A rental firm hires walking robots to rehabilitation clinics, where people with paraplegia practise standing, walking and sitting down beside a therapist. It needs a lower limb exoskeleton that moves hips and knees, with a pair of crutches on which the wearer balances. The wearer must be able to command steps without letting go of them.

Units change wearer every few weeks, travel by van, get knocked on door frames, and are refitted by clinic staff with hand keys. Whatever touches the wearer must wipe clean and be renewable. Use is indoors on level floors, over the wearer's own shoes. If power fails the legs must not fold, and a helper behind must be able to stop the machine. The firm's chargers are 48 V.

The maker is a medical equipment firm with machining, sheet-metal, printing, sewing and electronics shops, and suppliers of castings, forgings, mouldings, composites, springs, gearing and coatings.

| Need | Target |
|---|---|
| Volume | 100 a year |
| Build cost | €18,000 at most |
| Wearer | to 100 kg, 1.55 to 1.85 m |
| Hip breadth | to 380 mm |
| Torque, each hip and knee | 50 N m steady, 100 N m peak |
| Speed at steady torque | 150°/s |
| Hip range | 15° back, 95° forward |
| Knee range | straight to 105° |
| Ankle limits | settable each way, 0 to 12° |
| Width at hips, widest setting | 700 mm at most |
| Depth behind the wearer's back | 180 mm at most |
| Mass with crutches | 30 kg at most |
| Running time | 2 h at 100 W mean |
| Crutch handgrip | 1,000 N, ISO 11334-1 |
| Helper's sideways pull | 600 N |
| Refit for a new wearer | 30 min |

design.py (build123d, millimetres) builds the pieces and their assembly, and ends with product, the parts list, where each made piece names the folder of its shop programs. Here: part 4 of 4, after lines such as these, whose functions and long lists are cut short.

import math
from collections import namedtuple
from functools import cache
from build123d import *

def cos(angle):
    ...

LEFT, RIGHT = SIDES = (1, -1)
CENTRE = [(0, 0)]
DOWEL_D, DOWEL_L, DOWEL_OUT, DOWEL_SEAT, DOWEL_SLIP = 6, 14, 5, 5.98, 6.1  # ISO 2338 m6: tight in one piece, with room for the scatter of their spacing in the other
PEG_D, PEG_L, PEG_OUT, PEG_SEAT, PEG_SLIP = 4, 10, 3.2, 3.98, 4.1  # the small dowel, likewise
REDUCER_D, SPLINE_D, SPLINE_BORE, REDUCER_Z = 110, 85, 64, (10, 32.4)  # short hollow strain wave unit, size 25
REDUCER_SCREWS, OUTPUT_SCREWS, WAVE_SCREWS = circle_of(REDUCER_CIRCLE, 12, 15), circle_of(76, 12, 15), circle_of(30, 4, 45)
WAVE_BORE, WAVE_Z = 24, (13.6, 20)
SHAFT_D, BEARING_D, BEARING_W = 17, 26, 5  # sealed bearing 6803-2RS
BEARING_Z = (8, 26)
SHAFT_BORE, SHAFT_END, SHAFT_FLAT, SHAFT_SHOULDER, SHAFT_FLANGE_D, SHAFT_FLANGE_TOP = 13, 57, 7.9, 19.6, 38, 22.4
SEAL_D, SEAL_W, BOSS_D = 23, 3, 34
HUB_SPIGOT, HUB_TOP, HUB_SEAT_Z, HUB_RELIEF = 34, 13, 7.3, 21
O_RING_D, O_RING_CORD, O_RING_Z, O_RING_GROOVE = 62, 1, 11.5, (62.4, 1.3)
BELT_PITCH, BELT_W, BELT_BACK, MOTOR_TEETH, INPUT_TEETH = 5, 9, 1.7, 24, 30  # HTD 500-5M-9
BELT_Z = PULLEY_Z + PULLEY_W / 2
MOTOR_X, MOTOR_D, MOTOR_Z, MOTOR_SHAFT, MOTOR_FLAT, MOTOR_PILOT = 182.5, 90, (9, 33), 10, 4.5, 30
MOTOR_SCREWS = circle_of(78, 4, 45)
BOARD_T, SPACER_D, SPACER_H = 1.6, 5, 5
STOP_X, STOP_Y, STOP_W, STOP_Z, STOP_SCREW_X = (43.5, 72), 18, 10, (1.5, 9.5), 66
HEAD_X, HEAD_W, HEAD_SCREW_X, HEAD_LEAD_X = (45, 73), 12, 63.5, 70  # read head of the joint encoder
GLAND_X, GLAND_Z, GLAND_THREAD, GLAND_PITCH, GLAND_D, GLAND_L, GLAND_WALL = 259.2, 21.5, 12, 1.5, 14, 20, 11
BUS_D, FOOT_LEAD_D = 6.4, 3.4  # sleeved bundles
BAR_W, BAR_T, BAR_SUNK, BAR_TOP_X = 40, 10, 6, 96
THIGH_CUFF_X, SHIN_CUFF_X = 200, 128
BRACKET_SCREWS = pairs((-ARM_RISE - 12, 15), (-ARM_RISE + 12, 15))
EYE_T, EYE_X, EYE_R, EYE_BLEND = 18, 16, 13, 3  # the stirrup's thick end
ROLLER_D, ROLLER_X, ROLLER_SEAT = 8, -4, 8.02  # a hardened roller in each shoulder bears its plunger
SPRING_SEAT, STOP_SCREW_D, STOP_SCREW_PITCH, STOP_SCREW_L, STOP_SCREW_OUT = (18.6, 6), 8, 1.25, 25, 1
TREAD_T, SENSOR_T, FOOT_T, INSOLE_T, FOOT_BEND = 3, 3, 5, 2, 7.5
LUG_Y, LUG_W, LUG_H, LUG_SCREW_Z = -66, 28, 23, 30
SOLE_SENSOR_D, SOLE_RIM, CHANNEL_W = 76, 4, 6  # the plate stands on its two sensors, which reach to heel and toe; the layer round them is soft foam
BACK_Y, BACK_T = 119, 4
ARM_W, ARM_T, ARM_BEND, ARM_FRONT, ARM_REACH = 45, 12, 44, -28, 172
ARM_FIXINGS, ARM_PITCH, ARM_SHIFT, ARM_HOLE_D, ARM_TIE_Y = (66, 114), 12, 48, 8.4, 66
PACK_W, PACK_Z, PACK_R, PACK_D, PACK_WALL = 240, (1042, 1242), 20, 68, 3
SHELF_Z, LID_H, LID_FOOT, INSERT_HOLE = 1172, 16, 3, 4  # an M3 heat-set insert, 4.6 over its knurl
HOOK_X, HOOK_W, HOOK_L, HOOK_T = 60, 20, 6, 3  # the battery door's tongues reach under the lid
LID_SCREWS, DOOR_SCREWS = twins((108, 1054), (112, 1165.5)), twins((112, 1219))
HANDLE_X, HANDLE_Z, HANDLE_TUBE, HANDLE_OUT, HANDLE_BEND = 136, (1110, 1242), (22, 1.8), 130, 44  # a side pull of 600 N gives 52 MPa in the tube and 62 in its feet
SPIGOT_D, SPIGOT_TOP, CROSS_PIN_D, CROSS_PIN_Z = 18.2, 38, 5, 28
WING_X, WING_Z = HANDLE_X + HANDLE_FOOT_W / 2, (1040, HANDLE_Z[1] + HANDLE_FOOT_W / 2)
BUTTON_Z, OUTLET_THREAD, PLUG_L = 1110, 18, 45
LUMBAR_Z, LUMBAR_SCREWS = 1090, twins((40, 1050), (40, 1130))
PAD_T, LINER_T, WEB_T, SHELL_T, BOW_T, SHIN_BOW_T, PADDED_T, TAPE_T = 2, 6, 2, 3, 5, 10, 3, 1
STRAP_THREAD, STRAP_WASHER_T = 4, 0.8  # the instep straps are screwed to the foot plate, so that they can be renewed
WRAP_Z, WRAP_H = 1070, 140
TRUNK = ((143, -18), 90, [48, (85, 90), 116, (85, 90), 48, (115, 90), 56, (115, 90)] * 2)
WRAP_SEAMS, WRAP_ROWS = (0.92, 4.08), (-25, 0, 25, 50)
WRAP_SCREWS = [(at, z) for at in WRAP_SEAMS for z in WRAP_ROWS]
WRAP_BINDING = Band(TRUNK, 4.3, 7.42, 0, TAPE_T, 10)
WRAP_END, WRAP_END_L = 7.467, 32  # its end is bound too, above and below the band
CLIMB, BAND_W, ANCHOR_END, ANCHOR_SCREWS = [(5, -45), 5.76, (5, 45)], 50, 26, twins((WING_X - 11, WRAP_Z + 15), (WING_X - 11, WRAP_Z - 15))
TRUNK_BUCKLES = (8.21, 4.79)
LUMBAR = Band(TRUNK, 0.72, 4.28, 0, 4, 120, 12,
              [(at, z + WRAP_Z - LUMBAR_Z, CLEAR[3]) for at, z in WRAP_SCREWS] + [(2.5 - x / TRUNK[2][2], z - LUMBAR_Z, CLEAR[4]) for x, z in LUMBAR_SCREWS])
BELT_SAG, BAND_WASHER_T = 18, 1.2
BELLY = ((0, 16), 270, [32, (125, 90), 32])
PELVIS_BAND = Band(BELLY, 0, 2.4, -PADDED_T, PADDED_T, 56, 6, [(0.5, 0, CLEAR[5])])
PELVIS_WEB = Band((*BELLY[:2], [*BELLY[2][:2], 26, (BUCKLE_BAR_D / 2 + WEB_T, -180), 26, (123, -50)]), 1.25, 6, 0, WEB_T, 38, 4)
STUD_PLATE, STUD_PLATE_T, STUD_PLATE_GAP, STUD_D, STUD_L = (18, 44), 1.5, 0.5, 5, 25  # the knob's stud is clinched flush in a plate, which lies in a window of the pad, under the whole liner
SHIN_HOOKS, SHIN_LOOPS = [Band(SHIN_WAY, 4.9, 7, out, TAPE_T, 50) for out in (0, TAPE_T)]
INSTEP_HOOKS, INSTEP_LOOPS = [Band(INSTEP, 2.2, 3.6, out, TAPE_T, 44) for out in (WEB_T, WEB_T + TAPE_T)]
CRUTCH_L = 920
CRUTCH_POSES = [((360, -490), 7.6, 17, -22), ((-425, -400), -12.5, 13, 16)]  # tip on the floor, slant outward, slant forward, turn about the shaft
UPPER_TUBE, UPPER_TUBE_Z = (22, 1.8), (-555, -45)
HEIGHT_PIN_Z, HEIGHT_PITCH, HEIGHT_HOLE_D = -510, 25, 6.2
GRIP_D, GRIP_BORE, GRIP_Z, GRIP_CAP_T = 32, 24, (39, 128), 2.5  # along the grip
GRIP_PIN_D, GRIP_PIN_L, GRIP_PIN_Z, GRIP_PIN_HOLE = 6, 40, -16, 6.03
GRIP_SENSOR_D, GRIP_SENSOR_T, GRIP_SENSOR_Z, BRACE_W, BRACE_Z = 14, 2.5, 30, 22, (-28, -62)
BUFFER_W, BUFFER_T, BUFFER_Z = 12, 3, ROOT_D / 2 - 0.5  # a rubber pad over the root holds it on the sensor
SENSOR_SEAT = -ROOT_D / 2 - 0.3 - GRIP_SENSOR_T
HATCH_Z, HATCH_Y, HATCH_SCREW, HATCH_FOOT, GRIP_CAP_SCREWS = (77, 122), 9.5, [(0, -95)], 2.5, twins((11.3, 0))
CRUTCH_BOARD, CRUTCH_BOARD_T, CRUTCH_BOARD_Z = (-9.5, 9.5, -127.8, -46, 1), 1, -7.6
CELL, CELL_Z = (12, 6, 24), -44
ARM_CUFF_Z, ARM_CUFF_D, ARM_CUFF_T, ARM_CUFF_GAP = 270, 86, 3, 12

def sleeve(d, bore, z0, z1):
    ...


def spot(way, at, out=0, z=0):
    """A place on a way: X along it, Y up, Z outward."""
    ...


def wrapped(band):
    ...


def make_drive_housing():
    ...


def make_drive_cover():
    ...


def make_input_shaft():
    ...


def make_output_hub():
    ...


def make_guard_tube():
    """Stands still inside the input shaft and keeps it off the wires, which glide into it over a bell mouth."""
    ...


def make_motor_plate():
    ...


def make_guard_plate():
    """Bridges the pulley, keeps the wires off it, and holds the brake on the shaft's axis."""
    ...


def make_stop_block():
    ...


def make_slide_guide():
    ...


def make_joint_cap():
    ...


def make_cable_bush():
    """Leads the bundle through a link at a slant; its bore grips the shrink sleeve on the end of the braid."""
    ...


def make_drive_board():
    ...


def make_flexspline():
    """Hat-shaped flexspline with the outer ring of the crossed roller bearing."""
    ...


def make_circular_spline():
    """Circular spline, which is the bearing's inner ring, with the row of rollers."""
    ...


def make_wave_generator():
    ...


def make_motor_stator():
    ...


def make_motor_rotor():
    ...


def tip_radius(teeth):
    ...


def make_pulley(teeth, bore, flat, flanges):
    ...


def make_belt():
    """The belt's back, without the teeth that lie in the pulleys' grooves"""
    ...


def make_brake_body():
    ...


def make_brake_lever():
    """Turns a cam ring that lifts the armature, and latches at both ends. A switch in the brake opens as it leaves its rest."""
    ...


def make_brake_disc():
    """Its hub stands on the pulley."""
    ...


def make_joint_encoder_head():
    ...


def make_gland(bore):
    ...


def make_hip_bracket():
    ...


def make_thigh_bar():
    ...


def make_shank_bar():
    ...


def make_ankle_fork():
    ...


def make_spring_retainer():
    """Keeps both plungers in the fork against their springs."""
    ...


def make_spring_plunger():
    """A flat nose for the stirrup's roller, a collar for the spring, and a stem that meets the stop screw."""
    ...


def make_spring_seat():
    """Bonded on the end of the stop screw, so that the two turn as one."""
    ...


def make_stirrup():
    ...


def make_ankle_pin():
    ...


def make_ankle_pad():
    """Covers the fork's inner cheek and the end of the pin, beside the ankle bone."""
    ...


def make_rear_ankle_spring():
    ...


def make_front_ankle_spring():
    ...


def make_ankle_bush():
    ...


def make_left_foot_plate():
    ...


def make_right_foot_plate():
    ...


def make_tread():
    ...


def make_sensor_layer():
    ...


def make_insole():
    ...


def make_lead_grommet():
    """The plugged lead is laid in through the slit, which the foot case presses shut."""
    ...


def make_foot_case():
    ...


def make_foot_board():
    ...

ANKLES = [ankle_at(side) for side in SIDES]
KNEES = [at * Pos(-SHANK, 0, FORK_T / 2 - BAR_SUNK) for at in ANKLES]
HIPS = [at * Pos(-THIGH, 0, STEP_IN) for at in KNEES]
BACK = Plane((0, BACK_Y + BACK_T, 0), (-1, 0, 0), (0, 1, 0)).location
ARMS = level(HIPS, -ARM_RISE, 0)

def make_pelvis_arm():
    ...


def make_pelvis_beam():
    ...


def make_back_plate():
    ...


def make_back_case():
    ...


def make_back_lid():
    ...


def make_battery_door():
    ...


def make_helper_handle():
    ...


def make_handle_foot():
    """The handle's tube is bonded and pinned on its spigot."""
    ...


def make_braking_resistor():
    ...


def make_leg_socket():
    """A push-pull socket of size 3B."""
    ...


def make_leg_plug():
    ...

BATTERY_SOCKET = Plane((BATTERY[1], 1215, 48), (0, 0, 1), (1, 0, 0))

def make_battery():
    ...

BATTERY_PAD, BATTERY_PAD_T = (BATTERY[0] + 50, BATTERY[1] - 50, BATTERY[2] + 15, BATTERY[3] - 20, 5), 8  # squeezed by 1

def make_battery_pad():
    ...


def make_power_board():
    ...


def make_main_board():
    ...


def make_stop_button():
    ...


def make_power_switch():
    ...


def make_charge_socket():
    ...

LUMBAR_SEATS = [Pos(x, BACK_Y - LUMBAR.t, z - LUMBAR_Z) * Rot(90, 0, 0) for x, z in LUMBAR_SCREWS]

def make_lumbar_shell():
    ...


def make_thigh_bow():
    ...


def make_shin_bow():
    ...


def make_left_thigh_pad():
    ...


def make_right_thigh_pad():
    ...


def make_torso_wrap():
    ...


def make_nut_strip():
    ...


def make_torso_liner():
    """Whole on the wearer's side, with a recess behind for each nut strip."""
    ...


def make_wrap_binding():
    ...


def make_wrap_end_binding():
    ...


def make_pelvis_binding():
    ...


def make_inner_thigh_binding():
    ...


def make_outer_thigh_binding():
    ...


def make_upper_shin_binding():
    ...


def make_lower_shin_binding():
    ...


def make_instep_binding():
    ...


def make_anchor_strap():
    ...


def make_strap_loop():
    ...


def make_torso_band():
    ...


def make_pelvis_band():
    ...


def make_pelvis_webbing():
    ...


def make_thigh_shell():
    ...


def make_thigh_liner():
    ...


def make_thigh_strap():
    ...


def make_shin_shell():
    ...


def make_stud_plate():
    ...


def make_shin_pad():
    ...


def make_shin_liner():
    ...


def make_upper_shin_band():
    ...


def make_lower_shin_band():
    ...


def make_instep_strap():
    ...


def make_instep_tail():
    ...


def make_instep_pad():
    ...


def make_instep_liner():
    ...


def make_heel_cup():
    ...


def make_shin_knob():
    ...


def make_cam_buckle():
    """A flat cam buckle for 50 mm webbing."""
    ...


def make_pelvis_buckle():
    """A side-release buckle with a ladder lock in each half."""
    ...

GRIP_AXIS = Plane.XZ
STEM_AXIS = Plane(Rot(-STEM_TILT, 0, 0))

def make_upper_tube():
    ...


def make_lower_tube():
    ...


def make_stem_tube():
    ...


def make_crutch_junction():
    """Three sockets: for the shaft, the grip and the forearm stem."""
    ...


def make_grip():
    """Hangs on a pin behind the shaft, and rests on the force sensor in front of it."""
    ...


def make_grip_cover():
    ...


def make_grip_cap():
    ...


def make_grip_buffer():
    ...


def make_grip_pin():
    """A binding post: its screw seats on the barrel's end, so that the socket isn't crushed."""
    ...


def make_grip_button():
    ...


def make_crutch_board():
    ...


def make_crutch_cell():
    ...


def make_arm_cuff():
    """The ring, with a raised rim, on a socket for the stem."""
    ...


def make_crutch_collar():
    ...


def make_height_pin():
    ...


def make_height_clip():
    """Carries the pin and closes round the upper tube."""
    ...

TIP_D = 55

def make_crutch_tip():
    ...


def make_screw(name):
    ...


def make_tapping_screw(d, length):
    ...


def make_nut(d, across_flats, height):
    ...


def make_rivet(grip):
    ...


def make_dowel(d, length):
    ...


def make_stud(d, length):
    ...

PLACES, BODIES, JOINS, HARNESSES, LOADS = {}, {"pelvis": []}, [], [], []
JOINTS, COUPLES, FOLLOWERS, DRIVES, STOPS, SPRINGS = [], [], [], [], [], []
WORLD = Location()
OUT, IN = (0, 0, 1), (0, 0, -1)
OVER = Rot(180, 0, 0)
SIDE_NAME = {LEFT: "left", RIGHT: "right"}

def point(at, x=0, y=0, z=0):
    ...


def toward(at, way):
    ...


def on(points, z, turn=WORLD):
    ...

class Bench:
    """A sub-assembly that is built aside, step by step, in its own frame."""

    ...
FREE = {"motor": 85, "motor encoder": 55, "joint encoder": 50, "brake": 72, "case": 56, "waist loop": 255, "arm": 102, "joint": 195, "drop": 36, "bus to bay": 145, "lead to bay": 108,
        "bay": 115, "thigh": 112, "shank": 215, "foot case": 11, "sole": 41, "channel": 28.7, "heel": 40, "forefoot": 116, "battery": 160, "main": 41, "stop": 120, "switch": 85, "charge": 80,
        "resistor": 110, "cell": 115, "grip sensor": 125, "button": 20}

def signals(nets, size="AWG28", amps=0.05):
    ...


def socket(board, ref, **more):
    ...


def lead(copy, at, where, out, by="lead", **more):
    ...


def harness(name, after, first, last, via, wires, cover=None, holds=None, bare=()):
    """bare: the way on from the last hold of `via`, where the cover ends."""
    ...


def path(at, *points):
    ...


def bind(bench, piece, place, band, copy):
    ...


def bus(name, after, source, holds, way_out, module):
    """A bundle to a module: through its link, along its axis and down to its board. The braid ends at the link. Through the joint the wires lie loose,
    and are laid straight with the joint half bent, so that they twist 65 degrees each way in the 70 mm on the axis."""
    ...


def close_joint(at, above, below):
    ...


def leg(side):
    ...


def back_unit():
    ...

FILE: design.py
def crutch(side, pose):
    (x, y), outward, forward, turn = pose
    lift = TIP_D / 2 * math.sqrt(1 - (cos(outward) * cos(forward)) ** 2)
    at = Pos(x, y, lift) * Rot(-forward, -outward, turn) * Pos(0, 0, CRUTCH_L)
    name = f"{SIDE_NAME[side]} crutch"
    c = Bench(name, at, name)
    JOINTS.append({"name": name, "type": "slide", "on": "pelvis", "moves": name, "at": [x, y, 0], "axis": [0, -1, 0], "range": [0, 300], "loose": True})
    ahead, up_stem = (0, -1, 0), tuple(STEM_AXIS.z_dir)
    junction = c.put("Crutch junction")
    cell = c.put("Crutch cell", Pos(0, 0, CELL_Z), IN, 120, join=(junction, "glue"))  # on stretch-release tape, and changed through the grip's socket
    sensor = c.put("Grip force sensor", Pos(0, -GRIP_SENSOR_Z, SENSOR_SEAT), ahead, join=(junction, "glue"))
    c.put("Grip buffer", Pos(0, -GRIP_SENSOR_Z, BUFFER_Z), ahead, join=(junction, "glue"))
    grip = c.put("Grip", way=ahead, travel=70)
    pivot, cap = Plane.YZ.location * Pos(-GRIP_PIN_Z, 0), GRIP_AXIS.offset(GRIP_Z[1]).location
    c.put("Grip pin", pivot * Pos(0, 0, -GRIP_PIN_L / 2), (-1, 0, 0))
    c.put("Frame screw, thread lock", pivot * Pos(0, 0, GRIP_PIN_L / 2), (1, 0, 0))
    board = c.put("Crutch board", Pos(0, 0, CRUTCH_BOARD_Z), ahead, 90)
    end = Bench(name + " cap", at, c.body)
    end.put("Grip cap")
    button = end.put("Grip button", cap * Pos(0, 0, GRIP_CAP_T), ahead)
    end.put("Button nut", cap * OVER, (0, 1, 0))
    c.take(end, ahead)
    c.put("Grip cap screw", [cap * p for p in on(GRIP_CAP_SCREWS, GRIP_CAP_T)], ahead)
    upper = c.put("Upper tube", way=IN, travel=90, join=(junction, "glue"))
    c.put("Grip cover")
    c.put("Grip cover screw", on(HATCH_SCREW, HATCH_Y + HATCH_FOOT))
    c.put("Crutch collar", Pos(0, 0, UPPER_TUBE_Z[0]), IN, join=(upper, "press"))
    lower = c.put("Lower tube", way=IN, travel=150)
    clip, peg = c.place("Height clip", Pos(0, 0, HEIGHT_PIN_Z)) + c.place("Height pin", Pos(0, 0, HEIGHT_PIN_Z))
    c.step([clip, peg], (1, 0, 0))
    JOINS.extend([[clip, upper, "clamp"], [peg, clip, "press"]])  # the pin comes riveted in its clip
    c.put("Crutch tip", Pos(0, 0, -CRUTCH_L), IN, 60, join=(lower, "press"))
    stem = c.put("Stem tube", STEM_AXIS.location, up_stem, 80, join=(junction, "glue"))
    c.put("Arm cuff", STEM_AXIS.offset(ARM_CUFF_Z).location, up_stem, 70, join=(stem, "glue"))

    across = toward(at, (1, 0, 0))
    harness(f"{c.name} cell lead", upper, lead(cell, at, (0, 0, CELL_Z + CELL[2]), OUT, row=across), socket(board, "J1"),
            [FREE["cell"], *path(at, (0, -1, -5), (-1, -14, 4), (-2, -40, 3), (-4, -74, 7))], signals("VCELL GND NTC", "AWG30", 0.1))
    harness(f"{c.name} sensor lead", upper, lead(sensor, at, (0, GRIP_SENSOR_D / 2 - GRIP_SENSOR_Z, SENSOR_SEAT + GRIP_SENSOR_T / 2), (0, 1, 0), row=across), socket(board, "J2", keyed="lead length", fitted_in_place=True),
            [FREE["grip sensor"], *path(at, (2, -10, -17.4), (2.5, -4.5, -11), (2.5, -14, -4), (3, -40, 0), (4, -74, 7))], signals("FORCE GND", "AWG30"))
    harness(f"{c.name} button lead", upper, lead(button, at, (0, 10.5 - GRIP_Z[1], 3), (0, 1, 0), row=across), socket(board, "J3"),
            [FREE["button"], point(at, 0, -109, 6)], signals("BUTTON GND LAMP_A GND", "AWG30"))
    LOADS.append({"on": grip, "newtons": 1000, "at": point(at, y=-sum(GRIP_Z) / 2), "way": toward(at, IN)})  # ISO 11334-1
    return c


def torso(robot):
    waist = Pos(0, 0, WRAP_Z)
    robot.put("Lumbar shell", Pos(0, 0, LUMBAR_Z), (0, -1, 0), 160)
    robot.put("Lumbar screw", [Pos(0, 0, LUMBAR_Z) * seat for seat in LUMBAR_SEATS], (0, -1, 0))
    wrap = robot.put("Torso wrap", waist, "wound")
    for at in WRAP_SEAMS:
        seam = waist * spot(TRUNK, at, -PAD_T)
        robot.put("Nut strip", seam, toward(seam, IN), 20, join=(wrap, "glue"))
    robot.put_each("Small screw", [waist * spot(TRUNK, at, LUMBAR.t, z) for at, z in WRAP_SCREWS])
    robot.put("Wrap binding", on(CENTRE, WRAP_Z + (WRAP_H - WRAP_BINDING.h) / 2) + on(CENTRE, WRAP_Z - (WRAP_H - WRAP_BINDING.h) / 2), "wound", join=(wrap, "sew"))
    robot.put_each("Wrap end binding", [waist * spot(TRUNK, WRAP_END, -0.1, edge * (BAND_W + WRAP_END_L + 2) / 2) for edge in (1, -1)], join=(wrap, "sew"))
    robot.put("Torso liner", waist, "wound", join=(wrap, "glue"))
    anchors = [robot.put("Anchor strap", waist * Rot(0, 90 + 90 * side, 0), "wound", join=(wrap, "sew")) for side in SIDES]
    robot.put("Band washer", [BACK * p for p in on(ANCHOR_SCREWS, WEB_T)], toward(BACK, OUT))
    robot.put("Anchor screw", [BACK * p for p in on(ANCHOR_SCREWS, WEB_T + BAND_WASHER_T)], toward(BACK, OUT))
    LOADS.append({"on": "Back plate-1", "newtons": 555, "at": [WING_X, BACK_Y + BACK_T, WRAP_Z], "way": [0, -1, 0]})  # a strap holds the trunk at the hip's peak torque
    band = robot.put("Torso band", waist, "wound")  # it spans the wrap's opening, from buckle to buckle
    buckles = robot.put_each("Cam buckle", [waist * spot(TRUNK, at, WEB_T) for at in TRUNK_BUCKLES], 10, join=(band, "clamp"))
    JOINS.extend([buckle, anchor, "sew"] for buckle, anchor in zip(buckles, anchors))


def exoskeleton():
    robot = Bench("robot", WORLD, "pelvis")
    back, power, outlets = back_unit()
    robot.take(back)
    torso(robot)
    for side, at, arm, (outlet, wall) in zip(SIDES, HIPS, ARMS, outlets):
        limb, hip = leg(side)
        robot.take(limb, toward(at, OUT), 80)
        robot.put("Hip screw, thread lock", [at * p for p in on(BRACKET_SCREWS, BAR_T)], toward(at, OUT))
        loop = [[side * x, y, z] for x, y, z in ((220, 170, 1078), (268, 145, 1090), (245, 105, 1065), (195, 95, 1025))]
        tie = {"tie": f"Pelvis arm-{SIDES.index(side) + 1}", "at": point(arm, BUS_D / 2 + 0.2, ARM_TIE_Y, 0), "along": toward(arm, (0, -1, 0))}
        plug = robot.put("Leg plug", wall, toward(wall, OUT), join=(outlet, "clamp"))  # it latches in the socket
        bus(f"{SIDE_NAME[side]} leg bus", plug, lead(outlet, wall, (0, 0, PLUG_L), OUT, "push-pull 6", drawn=plug, amps=17, mm2=2.1), {"arm": tie},
            [FREE["waist loop"], *loop, "arm", FREE["arm"], point(arm, 15, 36, -side * 8), point(arm, 20, 12, -side * 22)], hip)
        robot.steps += close_joint(at, "pelvis", hip.bench.body)

    rear = Bench("robot", BACK, "pelvis")
    battery = rear.put("Battery", travel=80)
    harness("battery lead", battery, lead(battery, BACK * BATTERY_SOCKET.location, (0, 0, 0), OUT, "XT60", row=toward(BACK, OUT)), socket(power, "J1"),
            [FREE["battery"], *path(BACK, (88, 1204, 48), (87, SHELF_Z, 48), (72, 1138, 50), (44, 1115, 48))], [("GND", "AWG12 black silicone", 20), ("VBAT", "AWG12 red silicone", 20)])
    cover, top = Bench("back lid", BACK, "pelvis"), Pos(0, BUTTON_Z, PACK_D + LID_H)
    cover.put("Back lid", Pos(0, 0, PACK_D))
    button = cover.put("Stop button", top)
    cover.put("Switch nut", top * Pos(0, 0, -PACK_WALL) * OVER, IN)
    harness("stop lead", battery, lead(button, BACK * top, (0, 0, -28), IN, "solder", row=[0, 0, 1], pitch=4), socket(power, "J5", keyed="lead length"),
            [FREE["stop"], *path(BACK, (4, 1096, 38), (26, 1080, 44), (50, 1088, 40))], signals("+12V ENABLE", "AWG24", 0.15), "twisted")
    rear.take(cover)
    rear.put("Small screw", on(LID_SCREWS, PACK_D + LID_FOOT))
    hatch = Bench("battery door", BACK, "pelvis")
    door = hatch.put("Battery door", Pos(0, 0, PACK_D))
    hatch.put("Battery pad", Pos(0, 0, PACK_D + LID_H - PACK_WALL - BATTERY_PAD_T), IN, join=(door, "glue"))
    rear.take(hatch, [(0, HOOK_L + 1, 0), (0, 0, 40)])
    rear.put("Small screw", on(DOOR_SCREWS, PACK_D + LID_FOOT))
    robot.steps += rear.steps

    hangs = [arm * Pos(-ARM_T, 0, 0) * Rot(side * BELT_SAG, 180, 0) for side, arm in zip(SIDES, ARMS)]
    left, right = [(hung * spot(PELVIS_WEB.way, 3)).position for hung in hangs]
    buckle = robot.put("Pelvis buckle", Pos((left + right) / 2) * Rot(90 + BELT_SAG, 0, 0), (0, -1, 0))
    for hung in hangs:
        half = robot.put("Pelvis band", hung, "wound")
        bind(robot, "Pelvis binding", hung, PELVIS_BAND, half)
        JOINS.append([buckle, robot.put("Pelvis webbing", hung, "threaded", join=(half, "sew")), "clamp"])
        eye = hung * spot(BELLY, 0.5, -PADDED_T) * OVER
        robot.put_each("Band washer", [eye])
        robot.put_each("Frame screw, thread lock", [eye * Pos(0, 0, BAND_WASHER_T)])
    for side, pose in zip(SIDES, CRUTCH_POSES):
        robot.take(crutch(side, pose), (side, -1, 0), 300)
    return robot.steps


def threads(points, d, z0, z1, pitch=None, male=False):
    return [{"male": male, "d": d, "pitch": pitch or {3: 0.5, 4: 0.7}[d], "from": [x, y, z0], "to": [x, y, z1]} for x, y in points]


def set_screw_thread(teeth, flat):
    return [{"male": False, "d": 4, "pitch": 0.7, "from": [0, tip_radius(teeth), BELT_Z], "to": [0, flat, BELT_Z]}]


def made(material, finish, *pieces):
    return {piece: {"folder": piece.lower().replace(" ", "_"), "material": material, "finish": finish} for piece in pieces}


def bought(name, material, finish, grams, **more):
    return {"bought": name, "material": material, "finish": finish, "grams": grams, **more}


def copies(piece, shape=None):
    shape = shape or make_screw(SCREWS[piece])
    return [place * shape for place in PLACES[piece]]


# Socket heads are class 12.9, the others 10.9. Those without thread lock are opened in service or clamp plastics, and have a nylon locking patch (DIN 267-28).
SCREWS = {"Wave generator screw, thread lock": "ISO4762 M3x8", "Reducer screw, thread lock": "ISO4762 M4x12", "Output screw, thread lock": "ISO4762 M4x16",
          "Button screw, thread lock": "ISO7380 M4x10", "Motor screw, thread lock": "ISO7380 M4x8", "Pulley set screw, thread lock": "ISO4026 M4x10",
          "Guard screw, thread lock": "ISO4762 M4x30", "Guide screw, thread lock": "ISO4762 M4x10", "Fork screw, thread lock": "ISO7380 M5x20",
          "Frame screw, thread lock": "ISO7380 M5x12", "Hip screw, thread lock": "ISO7380 M6x20", "Shin bow screw, thread lock": "ISO7380 M5x16", "Resistor screw, thread lock": "ISO7380 M3x6",
          "Handle screw, thread lock": "ISO7380 M6x12", "Retainer screw, thread lock": "ISO7380 M5x16", "Pin screw, thread lock": "ISO10642 M3x6",
          "Drive board screw": "ISO7380 M3x12", "Small screw": "ISO7380 M3x8", "Board and brake screw": "ISO7380 M3x10", "Length screw": "ISO7380 M6x12",
          "Width screw": "ISO4762 M8x25", "Case screw": "ISO7380 M4x8", "Lumbar screw": "ISO10642 M4x8", "Anchor screw": "ISO7380 M5x8", "Strap screw": "ISO7380 M4x8",
          "Ankle stop screw": f"ISO4026 M{STOP_SCREW_D}x{STOP_SCREW_L}"}
RIVETS = {"Heel rivet": SHELL_T + FOOT_T, "Bow rivet": PAD_T + SHELL_T + BOW_T, "Wing rivet": PAD_T + SHELL_T,
          "Band rivet": PAD_T + SHELL_T + PADDED_T}
REDUCER = "strain wave reducer SHD-25-100-2SH, size 25, ratio 100, with crossed roller bearing"  # ordered with the twelve holes of its outer ring tapped M4
MOTOR = "flat brushless servo motor 90 mm, 48 V 260 W, 0.6 N m at 4200 rpm and 6 A, 1.2 N m peak at 12 A, with encoder"
BRAKE = "spring-applied brake 48 V 6 W, 1 N m, with latching hand release and release monitor switch"
HEIGHT_CLIP = "crutch spring clip with 6 mm pin, for 22 mm tube"
# Hip, knee, ankle and crutch of one side through a stride, from toe-off
GAIT = [(14, 62, 0, 150), (34, 58, 0, 100), (22, 4, 0, 50), (10, 4, -3, 0), (0, 3, 3, 100), (-13, 8, 12, 200)]
WHITE, CLOTH, WEBBING, GREY = "#f4f5f6 paint", "#b9bec2 fabric", "#cdd1d6 fabric", "#9aa1a8 plastic"

if __name__ == "__main__":
    order = exoskeleton()
    assembly = Compound(children=[
        *copies("Back plate", make_back_plate()),  # Back plate
        *copies("Pelvis beam", make_pelvis_beam()),  # Pelvis beam
        *copies("Pelvis arm", make_pelvis_arm()),  # Pelvis arm
        *copies("Back case", make_back_case()),  # Back case
        *copies("Back lid", make_back_lid()),  # Back lid
        *copies("Battery door", make_battery_door()),  # Battery door
        *copies("Battery pad", make_battery_pad()),  # Battery pad
        *copies("Helper handle", make_helper_handle()),  # Helper handle
        *copies("Handle foot", make_handle_foot()),  # Handle foot
        *copies("Handle pin", sleeve(CROSS_PIN_D, 3, -HANDLE_TUBE[0] / 2, HANDLE_TUBE[0] / 2)),  # Handle pin
        *copies("Braking resistor", make_braking_resistor()),  # Braking resistor
        *copies("Leg socket", make_leg_socket()),  # Leg socket
        *copies("Leg plug", make_leg_plug()),  # Leg plug
        *copies("Power board", make_power_board()),  # Power board
        *copies("Main board", make_main_board()),  # Main board
        *copies("Battery", make_battery()),  # Battery
        *copies("Stop button", make_stop_button()),  # Stop button
        *copies("Power switch", make_power_switch()),  # Power switch
        *copies("Charge socket", make_charge_socket()),  # Charge socket
        *copies("Lumbar shell", make_lumbar_shell()),  # Lumbar shell
        *copies("Torso wrap", make_torso_wrap()),  # Torso wrap
        *copies("Torso liner", make_torso_liner()),  # Torso liner
        *copies("Torso band", make_torso_band()),  # Torso band
        *copies("Anchor strap", make_anchor_strap()),  # Anchor strap
        *copies("Wrap binding", make_wrap_binding()),  # Wrap binding
        *copies("Wrap end binding", make_wrap_end_binding()),  # Wrap end binding
        *copies("Pelvis binding", make_pelvis_binding()),  # Pelvis binding
        *copies("Inner thigh binding", make_inner_thigh_binding()),  # Inner thigh binding
        *copies("Outer thigh binding", make_outer_thigh_binding()),  # Outer thigh binding
        *copies("Upper shin binding", make_upper_shin_binding()),  # Upper shin binding
        *copies("Lower shin binding", make_lower_shin_binding()),  # Lower shin binding
        *copies("Instep binding", make_instep_binding()),  # Instep binding
        *copies("Pelvis band", make_pelvis_band()),  # Pelvis band
        *copies("Pelvis webbing", make_pelvis_webbing()),  # Pelvis webbing
        *copies("Pelvis buckle", make_pelvis_buckle()),  # Pelvis buckle
        *copies("Cam buckle", make_cam_buckle()),  # Cam buckle
        *copies("Hip bracket", make_hip_bracket()),  # Hip bracket
        *copies("Thigh bar", make_thigh_bar()),  # Thigh bar
        *copies("Shank bar", make_shank_bar()),  # Shank bar
        *copies("Drive housing", make_drive_housing()),  # Drive housing
        *copies("Drive cover", make_drive_cover()),  # Drive cover
        *copies("Joint cap", make_joint_cap()),  # Joint cap
        *copies("Slide guide", make_slide_guide()),  # Slide guide
        *copies("Stop block", make_stop_block()),  # Stop block
        *copies("Output hub", make_output_hub()),  # Output hub
        *copies("Guard tube", make_guard_tube()),  # Guard tube
        *copies("Cable bush", make_cable_bush()),  # Cable bush
        *copies("Input shaft", make_input_shaft()),  # Input shaft
        *copies("Motor plate", make_motor_plate()),  # Motor plate
        *copies("Guard plate", make_guard_plate()),  # Guard plate
        *copies("Drive board", make_drive_board()),  # Drive board
        *copies("Flexspline", make_flexspline()),  # Flexspline
        *copies("Circular spline", make_circular_spline()),  # Circular spline
        *copies("Wave generator", make_wave_generator()),  # Wave generator
        *copies("Motor stator", make_motor_stator()),  # Motor stator
        *copies("Motor rotor", make_motor_rotor()),  # Motor rotor
        *copies("Belt", make_belt()),  # Belt
        *copies("Brake body", make_brake_body()),  # Brake body
        *copies("Brake disc", make_brake_disc()),  # Brake disc
        *copies("Brake lever", make_brake_lever()),  # Brake lever
        *copies("Joint encoder head", make_joint_encoder_head()),  # Joint encoder head
        *copies("Thigh bow", make_thigh_bow()),  # Thigh bow
        *copies("Thigh shell", make_thigh_shell()),  # Thigh shell
        *copies("Left thigh pad", make_left_thigh_pad()),  # Left thigh pad
        *copies("Right thigh pad", make_right_thigh_pad()),  # Right thigh pad
        *copies("Thigh liner", make_thigh_liner()),  # Thigh liner
        *copies("Thigh strap", make_thigh_strap()),  # Thigh strap
        *copies("Strap loop", make_strap_loop()),  # Strap loop
        *copies("Shin bow", make_shin_bow()),  # Shin bow
        *copies("Shin shell", make_shin_shell()),  # Shin shell
        *copies("Shin pad", make_shin_pad()),  # Shin pad
        *copies("Shin liner", make_shin_liner()),  # Shin liner
        *copies("Upper shin band", make_upper_shin_band()),  # Upper shin band
        *copies("Lower shin band", make_lower_shin_band()),  # Lower shin band
        *copies("Shin hook tape", wrapped(SHIN_HOOKS)),  # Shin hook tape
        *copies("Shin loop tape", wrapped(SHIN_LOOPS)),  # Shin loop tape
        *copies("Shin knob", make_shin_knob()),  # Shin knob
        *copies("Stud plate", make_stud_plate()),  # Stud plate
        *copies("Knob stud", make_stud(STUD_D, STUD_L)),  # Knob stud
        *copies("Ankle fork", make_ankle_fork()),  # Ankle fork
        *copies("Stirrup", make_stirrup()),  # Stirrup
        *copies("Ankle pin", make_ankle_pin()),  # Ankle pin
        *copies("Ankle bush", make_ankle_bush()),  # Ankle bush
        *copies("Ankle pad", make_ankle_pad()),  # Ankle pad
        *copies("Stirrup roller", make_dowel(ROLLER_D, EYE_T)),  # Stirrup roller
        *copies("Rear ankle spring", make_rear_ankle_spring()),  # Rear ankle spring
        *copies("Front ankle spring", make_front_ankle_spring()),  # Front ankle spring
        *copies("Spring seat", make_spring_seat()),  # Spring seat
        *copies("Spring plunger", make_spring_plunger()),  # Spring plunger
        *copies("Spring retainer", make_spring_retainer()),  # Spring retainer
        *copies("Left foot plate", make_left_foot_plate()),  # Left foot plate
        *copies("Right foot plate", make_right_foot_plate()),  # Right foot plate
        *copies("Tread", make_tread()),  # Tread
        *copies("Sensor layer", make_sensor_layer()),  # Sensor layer
        *copies("Insole", make_insole()),  # Insole
        *copies("Heel cup", make_heel_cup()),  # Heel cup
        *copies("Instep strap", make_instep_strap()),  # Instep strap
        *copies("Instep pad", make_instep_pad()),  # Instep pad
        *copies("Instep liner", make_instep_liner()),  # Instep liner
        *copies("Instep tail", make_instep_tail()),  # Instep tail
        *copies("Instep hook tape", wrapped(INSTEP_HOOKS)),  # Instep hook tape
        *copies("Instep loop tape", wrapped(INSTEP_LOOPS)),  # Instep loop tape
        *copies("Foot case", make_foot_case()),  # Foot case
        *copies("Lead grommet", make_lead_grommet()),  # Lead grommet
        *copies("Foot board", make_foot_board()),  # Foot board
        *copies("Crutch junction", make_crutch_junction()),  # Crutch junction
        *copies("Grip", make_grip()),  # Grip
        *copies("Grip cover", make_grip_cover()),  # Grip cover
        *copies("Grip cap", make_grip_cap()),  # Grip cap
        *copies("Grip buffer", make_grip_buffer()),  # Grip buffer
        *copies("Grip button", make_grip_button()),  # Grip button
        *copies("Crutch board", make_crutch_board()),  # Crutch board
        *copies("Crutch cell", make_crutch_cell()),  # Crutch cell
        *copies("Upper tube", make_upper_tube()),  # Upper tube
        *copies("Lower tube", make_lower_tube()),  # Lower tube
        *copies("Stem tube", make_stem_tube()),  # Stem tube
        *copies("Arm cuff", make_arm_cuff()),  # Arm cuff
        *copies("Crutch collar", make_crutch_collar()),  # Crutch collar
        *copies("Height pin", make_height_pin()),  # Height pin
        *copies("Height clip", make_height_clip()),  # Height clip
        *copies("Crutch tip", make_crutch_tip()),  # Crutch tip
        *copies("Motor pulley", make_pulley(MOTOR_TEETH, MOTOR_SHAFT, MOTOR_FLAT, 2)),  # Motor pulley
        *copies("Input pulley", make_pulley(INPUT_TEETH, SHAFT_D, SHAFT_FLAT, 1)),  # Input pulley
        *copies("Input bearing outer ring", sleeve(BEARING_D, 20.3, 0, BEARING_W)),  # Input bearing outer ring
        *copies("Input bearing inner ring", sleeve(19.9, SHAFT_D, 0, BEARING_W)),  # Input bearing inner ring
        *copies("Lip seal", sleeve(SEAL_D, SHAFT_D - 0.3, 0, SEAL_W)),  # Lip seal
        *copies("Hub O-ring", Torus((O_RING_D + O_RING_CORD) / 2, O_RING_CORD / 2)),  # Hub O-ring
        *copies("Wave washer", sleeve(25.6, 21.5, 0, BEARING_Z[0] - HUB_SEAT_Z)),  # Wave washer
        *copies("Joint encoder ring", sleeve(104, SPLINE_D + 0.04, 0, 1.4)),  # Joint encoder ring
        *copies("Bus gland", make_gland(BUS_D)),  # Bus gland
        *copies("Foot lead gland", make_gland(FOOT_LEAD_D)),  # Foot lead gland
        *copies("Leg socket nut", make_nut(OUTLET_THREAD, 22, 3)),  # Leg socket nut
        *copies("Socket nut", make_nut(8, 13, 4)),  # Socket nut
        *copies("Switch nut", make_nut(16, 19, 3)),  # Switch nut
        *copies("Board spacer", sleeve(SPACER_D, 3.2, 0, SPACER_H)),  # Board spacer
        *copies("Width washer", sleeve(16, 8.4, 0, 1.6)),  # Width washer
        *copies("Band washer", sleeve(15, 5.3, 0, BAND_WASHER_T)),  # Band washer
        *copies("Lid insert", sleeve(4, 3, -6, 0)),  # Lid insert
        *copies("Sole force sensor", sleeve(SOLE_SENSOR_D, 0, 0, SENSOR_T)),  # Sole force sensor
        *copies("Grip force sensor", sleeve(GRIP_SENSOR_D, 0, 0, GRIP_SENSOR_T)),  # Grip force sensor
        *copies("Grip pin", make_grip_pin()),  # Grip pin
        *copies("Button nut", make_nut(10, 12, 2)),  # Button nut
        *copies("Grip cap screw", make_tapping_screw(2.2, 9.5)),  # Grip cap screw
        *copies("Grip cover screw", make_tapping_screw(2.9, 9.5)),  # Grip cover screw
        *copies("Heel rivet", make_rivet(RIVETS["Heel rivet"])),  # Heel rivet
        *copies("Strap washer", sleeve(9, 4.3, 0, STRAP_WASHER_T)),  # Strap washer
        *copies("Strap screw"),  # Strap screw
        *copies("Bow rivet", make_rivet(RIVETS["Bow rivet"])),  # Bow rivet
        *copies("Wing rivet", make_rivet(RIVETS["Wing rivet"])),  # Wing rivet
        *copies("Band rivet", make_rivet(RIVETS["Band rivet"])),  # Band rivet
        *copies("Nut strip", make_nut_strip()),  # Nut strip
        *copies("Dowel", make_dowel(DOWEL_D, DOWEL_L)),  # Dowel
        *copies("Small dowel", make_dowel(PEG_D, PEG_L)),  # Small dowel
        *copies("Wave generator screw, thread lock"),  # Wave generator screw, thread lock
        *copies("Reducer screw, thread lock"),  # Reducer screw, thread lock
        *copies("Output screw, thread lock"),  # Output screw, thread lock
        *copies("Button screw, thread lock"),  # Button screw, thread lock
        *copies("Motor screw, thread lock"),  # Motor screw, thread lock
        *copies("Pulley set screw, thread lock"),  # Pulley set screw, thread lock
        *copies("Guard screw, thread lock"),  # Guard screw, thread lock
        *copies("Guide screw, thread lock"),  # Guide screw, thread lock
        *copies("Fork screw, thread lock"),  # Fork screw, thread lock
        *copies("Frame screw, thread lock"),  # Frame screw, thread lock
        *copies("Hip screw, thread lock"),  # Hip screw, thread lock
        *copies("Shin bow screw, thread lock"),  # Shin bow screw, thread lock
        *copies("Resistor screw, thread lock"),  # Resistor screw, thread lock
        *copies("Handle screw, thread lock"),  # Handle screw, thread lock
        *copies("Small screw"),  # Small screw
        *copies("Board and brake screw"),  # Board and brake screw
        *copies("Length screw"),  # Length screw
        *copies("Width screw"),  # Width screw
        *copies("Case screw"),  # Case screw
        *copies("Lumbar screw"),  # Lumbar screw
        *copies("Retainer screw, thread lock"),  # Retainer screw, thread lock
        *copies("Pin screw, thread lock"),  # Pin screw, thread lock
        *copies("Drive board screw"),  # Drive board screw
        *copies("Anchor screw"),  # Anchor screw
        *copies("Ankle stop screw"),  # Ankle stop screw
    ])

    product = {
        "name": "Lower limb rehabilitation exoskeleton",
        "yearly": 100,
        "pieces": {
            **made("aluminium 6061-T6", "aluminium", "Drive housing", "Output hub", "Motor plate", "Guard plate", "Slide guide", "Pelvis arm", "Pelvis beam",
                   "Helper handle", "Shin knob", "Upper tube", "Lower tube", "Stem tube"),
            **made("aluminium 7075-T6", "aluminium", "Hip bracket", "Thigh bar", "Shank bar", "Ankle fork", "Stirrup", "Thigh bow", "Shin bow", "Back plate", "Handle foot"),
            **made("aluminium 5052-H32", "aluminium", "Left foot plate", "Right foot plate", "Stud plate"),
            **made("alloy steel 42CrMo4", "blackened steel", "Input shaft", "Stop block", "Spring plunger", "Spring seat"),
            **made("stainless steel 303", "stainless steel", "Ankle pin", "Nut strip"),
            **made("stainless steel 304", "stainless steel", "Spring retainer"),
            **made("acetal (POM)", "white plastic", "Guard tube"),
            **made("spring steel", "blackened steel", "Rear ankle spring", "Front ankle spring"),
            **made("PC-ABS", "#f4f5f6 plastic", "Drive cover"),
            **made("PC-ABS V0", WHITE, "Back case", "Back lid", "Battery door"),
            **made("PA12", "white plastic", "Joint cap", "Foot case", "Grip cap", "Cable bush"),
            **made("PA12", GREY, "Crutch junction", "Arm cuff"),
            **made("PA12", "dark grey plastic", "Grip", "Grip cover"),
            **made("PP", "white plastic", "Lumbar shell"),
            **made("PP", "#b9bec2 plastic", "Thigh shell"),
            **made("PP", "dark grey plastic", "Shin shell", "Heel cup"),
            # "fabric" is nylon pack cloth and webbing, "foam" is closed-cell EVA, on the liners with a smooth polyurethane film on the face
            **made("fabric", CLOTH, "Torso wrap", "Pelvis band", "Left thigh pad", "Right thigh pad", "Shin pad", "Instep pad"),
            **made("fabric", WEBBING, "Wrap binding", "Strap loop", "Torso band", "Pelvis webbing", "Thigh strap", "Upper shin band", "Lower shin band", "Instep strap", "Instep tail",
                   "Anchor strap", "Wrap end binding", "Pelvis binding", "Inner thigh binding", "Outer thigh binding", "Instep binding"),
            **made("fabric", CLOTH, "Upper shin binding", "Lower shin binding"),
            **made("foam", "#4a4d52 rubber", "Torso liner", "Thigh liner", "Shin liner", "Instep liner", "Battery pad", "Ankle pad"),
            **made("foam", "black rubber", "Sensor layer"),
            **made("rubber", "black rubber", "Tread", "Insole", "Grip buffer", "Lead grommet"),
            **made("FR4", "green plastic", "Drive board", "Power board", "Main board", "Foot board", "Crutch board"),
            **{piece: {"bought": name} for piece, name in SCREWS.items()},
            **{piece: {"bought": f"RIVET 4x{grip}"} for piece, grip in RIVETS.items()},
            "Flexspline": bought(REDUCER, "steel", "steel", 470, threads=threads(REDUCER_SCREWS, 4, REDUCER_Z[1], REDUCER_Z[1] - 12)),
            "Circular spline": bought(REDUCER, "steel", "steel", 360, threads=threads(OUTPUT_SCREWS, 4, REDUCER_Z[0], REDUCER_Z[0] + 8)),
            "Wave generator": bought(REDUCER, "steel", "steel", 90, threads=threads(WAVE_SCREWS, 3, *WAVE_Z[::-1])),
            "Motor stator": bought(MOTOR, "aluminium", "black paint", 390, threads=threads(MOTOR_SCREWS, 4, MOTOR_Z[1], MOTOR_Z[1] - 7)),
            "Motor rotor": bought(MOTOR, "steel", "steel", 170),
            "Motor pulley": bought("timing pulley HTD 5M, 24 teeth, two flanges, D-bore 10", "aluminium", "aluminium", 30, threads=set_screw_thread(MOTOR_TEETH, MOTOR_FLAT)),
            "Input pulley": bought("timing pulley HTD 5M, 30 teeth, one flange, D-bore 17", "aluminium", "aluminium", 42, threads=set_screw_thread(INPUT_TEETH, SHAFT_FLAT)),
            "Belt": bought("toothed belt HTD 500-5M-9", "rubber", "black rubber", 18),
            "Brake body": bought(BRAKE, "steel", "blackened steel", 140),
            "Brake disc": bought(BRAKE, "steel", "steel", 20),
            "Brake lever": bought(BRAKE, "steel", "stainless steel", 14),
            "Input bearing outer ring": {"bought": "BEARING 6803"},
            "Input bearing inner ring": {"bought": "BEARING 6803"},
            "Lip seal": bought("shaft lip seal 17 x 23 x 3 NBR", "rubber NBR", "black rubber", 2),
            "Hub O-ring": {"bought": f"ORING {O_RING_D}x{O_RING_CORD}"},
            "Wave washer": bought("bearing preload wave spring washer 25.6 x 21.5, free height 1.8", "spring steel", "blackened steel", 1),
            "Joint encoder ring": bought("magnetic ring 85 x 104 for absolute encoder", "steel", "blackened steel", 20),
            "Joint encoder head": bought("absolute magnetic encoder read head, SPI, 3.3 V", "aluminium", "black paint", 6, threads=threads([(HEAD_SCREW_X, 0)], 3, STOP_Z[1], 3.5)),
            "Bus gland": bought("cable gland M12x1.5 for 3 to 6.5 mm", "PA6", "black plastic", 4, threads=threads(CENTRE, GLAND_THREAD, 0, -8, GLAND_PITCH, True)),
            "Foot lead gland": bought("cable gland M12x1.5 for 2 to 5 mm", "PA6", "black plastic", 4, threads=threads(CENTRE, GLAND_THREAD, 0, -8, GLAND_PITCH, True)),
            "Leg socket": bought("push-pull panel socket, size 3B, 6 contacts 17 A", "brass", "nickel", 25, threads=threads(CENTRE, OUTLET_THREAD, 0, -15, 1, True)),
            "Leg socket nut": bought("panel nut M18x1", "brass", "nickel", 4, threads=threads(CENTRE, OUTLET_THREAD, 0, 3, 1)),
            "Leg plug": bought("push-pull plug with latch clip, size 3B, 6 contacts 17 A", "brass", "nickel", 40),
            "Braking resistor": bought("aluminium-housed braking resistor 15 ohm, 50 W class, with leads and thermal fuse", "aluminium", "aluminium", 32),
            "Handle pin": bought(f"slotted spring pin ISO 8752 {CROSS_PIN_D} x {HANDLE_TUBE[0]}", "stainless steel", "stainless steel", 2),
            "Stirrup roller": bought(f"hardened dowel pin ISO 8734 {ROLLER_D} x {EYE_T}, 60 HRC", "steel", "steel", 7),
            "Knob stud": {"bought": f"STUD M{STUD_D}x{STUD_L}"},
            "Shin hook tape": bought("moulded polypropylene hook tape, cut to 50 x 103", "PP", "dark grey plastic", 2, flexible=True),
            "Instep hook tape": bought("sew-on hook tape, cut to 44 x 75", "fabric", CLOTH, 1.5),
            "Shin loop tape": bought("sew-on loop tape, cut to 50 x 104", "fabric", CLOTH, 2),
            "Instep loop tape": bought("sew-on loop tape, cut to 44 x 75", "fabric", CLOTH, 1.5),
            "Socket nut": {"bought": "ISO4035 M8x1"},
            "Switch nut": bought("panel nut M16x1", "brass", "nickel", 3, threads=threads(CENTRE, 16, 0, 3, 1)),
            "Board spacer": bought("spacer sleeve 5 x 3.2 x 5", "brass", "brass", 0.5),
            "Ankle bush": bought("flanged plain bush 15 x 17 x 9, PTFE-lined bronze", "bronze", "bronze", 5),
            "Dowel": {"bought": f"ISO2338 {DOWEL_D}x{DOWEL_L}"},
            "Small dowel": {"bought": f"ISO2338 {PEG_D}x{PEG_L}"},
            "Width washer": {"bought": "ISO7089 M8"},
            "Strap washer": {"bought": "ISO7089 M4"},
            "Band washer": bought("large washer ISO 7093 M5, 5.3 x 15 x 1.2", "stainless steel", "stainless steel", 1.5),
            "Lid insert": {"bought": "INSERT M3x6"},
            "Battery": bought("lithium-ion battery pack 48 V 5 Ah 234 Wh, 20 A, with protection circuit and thermistor", "ABS", "dark grey plastic", 1300),
            "Stop button": bought("emergency stop button 16 mm, latching, normally closed, 3 A", "PA6", "red plastic", 20, threads=threads(CENTRE, 16, 0, -10, 1, True)),

            "Power switch": bought("latching push switch 16 mm, 60 V 3 A", "stainless steel", "stainless steel", 15, threads=threads(CENTRE, 16, 0, -10, 1, True)),
            "Charge socket": {"bought": "JACK 5.5x2.1"},
            "Sole force sensor": bought("force sensing resistor 76 mm with load plate, 2000 N", "PET", "dark grey plastic", 19),
            "Grip force sensor": bought("force sensing resistor 14 mm with load puck, 4400 N", "PET", "dark grey plastic", 0.6),
            "Cam buckle": bought("flat cam buckle clip for 50 mm webbing", "acetal (POM)", "#cdd1d6 plastic", 5),
            "Pelvis buckle": bought("side-release buckle clip with two ladder locks, for 38 mm webbing", "acetal (POM)", "#c2c6cb plastic", 16),
            "Crutch cell": bought("lithium polymer cell 3.7 V 0.15 Ah with protection circuit and thermistor", "aluminium", "aluminium", 4),
            "Grip pin": bought(f"binding post {GRIP_PIN_D} x {GRIP_PIN_L}, tapped M5", "stainless steel", "stainless steel", 7, threads=threads(CENTRE, 5, GRIP_PIN_L, GRIP_PIN_L - 15, 0.8)),
            "Grip cap screw": {"bought": "TAPPING 2.2x9.5"},
            "Grip cover screw": {"bought": "TAPPING 2.9x9.5"},
            "Button nut": bought("panel nut M10x0.75", "brass", "nickel", 1, threads=threads(CENTRE, 10, 0, 2, 0.75)),
            "Grip button": bought("sealed push button 10 mm, lit, with leads", "PA6", "#35a97c plastic", 3, threads=threads(CENTRE, 10, 0, -10, 0.75, True)),
            "Height pin": bought(HEIGHT_CLIP, "steel", "stainless steel", 7),
            "Height clip": bought(HEIGHT_CLIP, "spring steel", "stainless steel", 3, flexible=True),
            "Crutch collar": bought("anti-rattle collar for 22 and 18 mm crutch tubes", "TPE", GREY, 5),
            "Crutch tip": bought("crutch tip for 18 mm tube", "rubber", "#e0901c rubber", 70),
        },
        "bodies": BODIES,
        "joins": JOINS,
        "joints": JOINTS,
        "stops": STOPS,
        "couples": COUPLES,
        "followers": FOLLOWERS,
        "springs": SPRINGS,
        "drives": DRIVES,
        "harnesses": HARNESSES,
        "order": order,
        "balances": True,  # the wearer balances it, on the crutches
        # what the drives swing of a wearer of 100 kg: thigh, shank, and foot with shoe
        "tools": [{"on": copy, "at": point(at, x, y, -80), "payload_kg": kg} for k, name in enumerate(("Left", "Right")) for copy, at, x, y, kg in (
            (f"Thigh bow-{k + 1}", HIPS[k], THIGH_CUFF_X, 0, 10), (f"Shin bow-{k + 1}", KNEES[k], SHIN_CUFF_X, 0, 4.7), (f"{name} foot plate-1", ANKLES[k], 45, SIDES[k] * LUG_Y, 1.8))],
        "carries": [{"on": ["Left foot plate-1", "Right foot plate-1"], "newtons": 1000}],  # a wearer of 100 kg
        "show": [{"move": {f"{leg_name} {joint}": angle for leg_name, phase in (("left", k), ("right", k + len(GAIT) // 2))
                           for joint, angle in zip(("hip", "knee", "ankle", "crutch"), GAIT[phase % len(GAIT)])}, "seconds": 0.45} for k in range(2 * len(GAIT))]
                + [{"move": {joint["name"]: 0 for joint in JOINTS if "range" in joint}, "seconds": 0.6}],
        "spec": {"grams": 28000, "volts": 48, "watts": 100, "run_hours": 2,
                 "loads": [{"joint": drive["joint"], "newton_metres": drive["peak"]} for drive in DRIVES] + LOADS},
    }
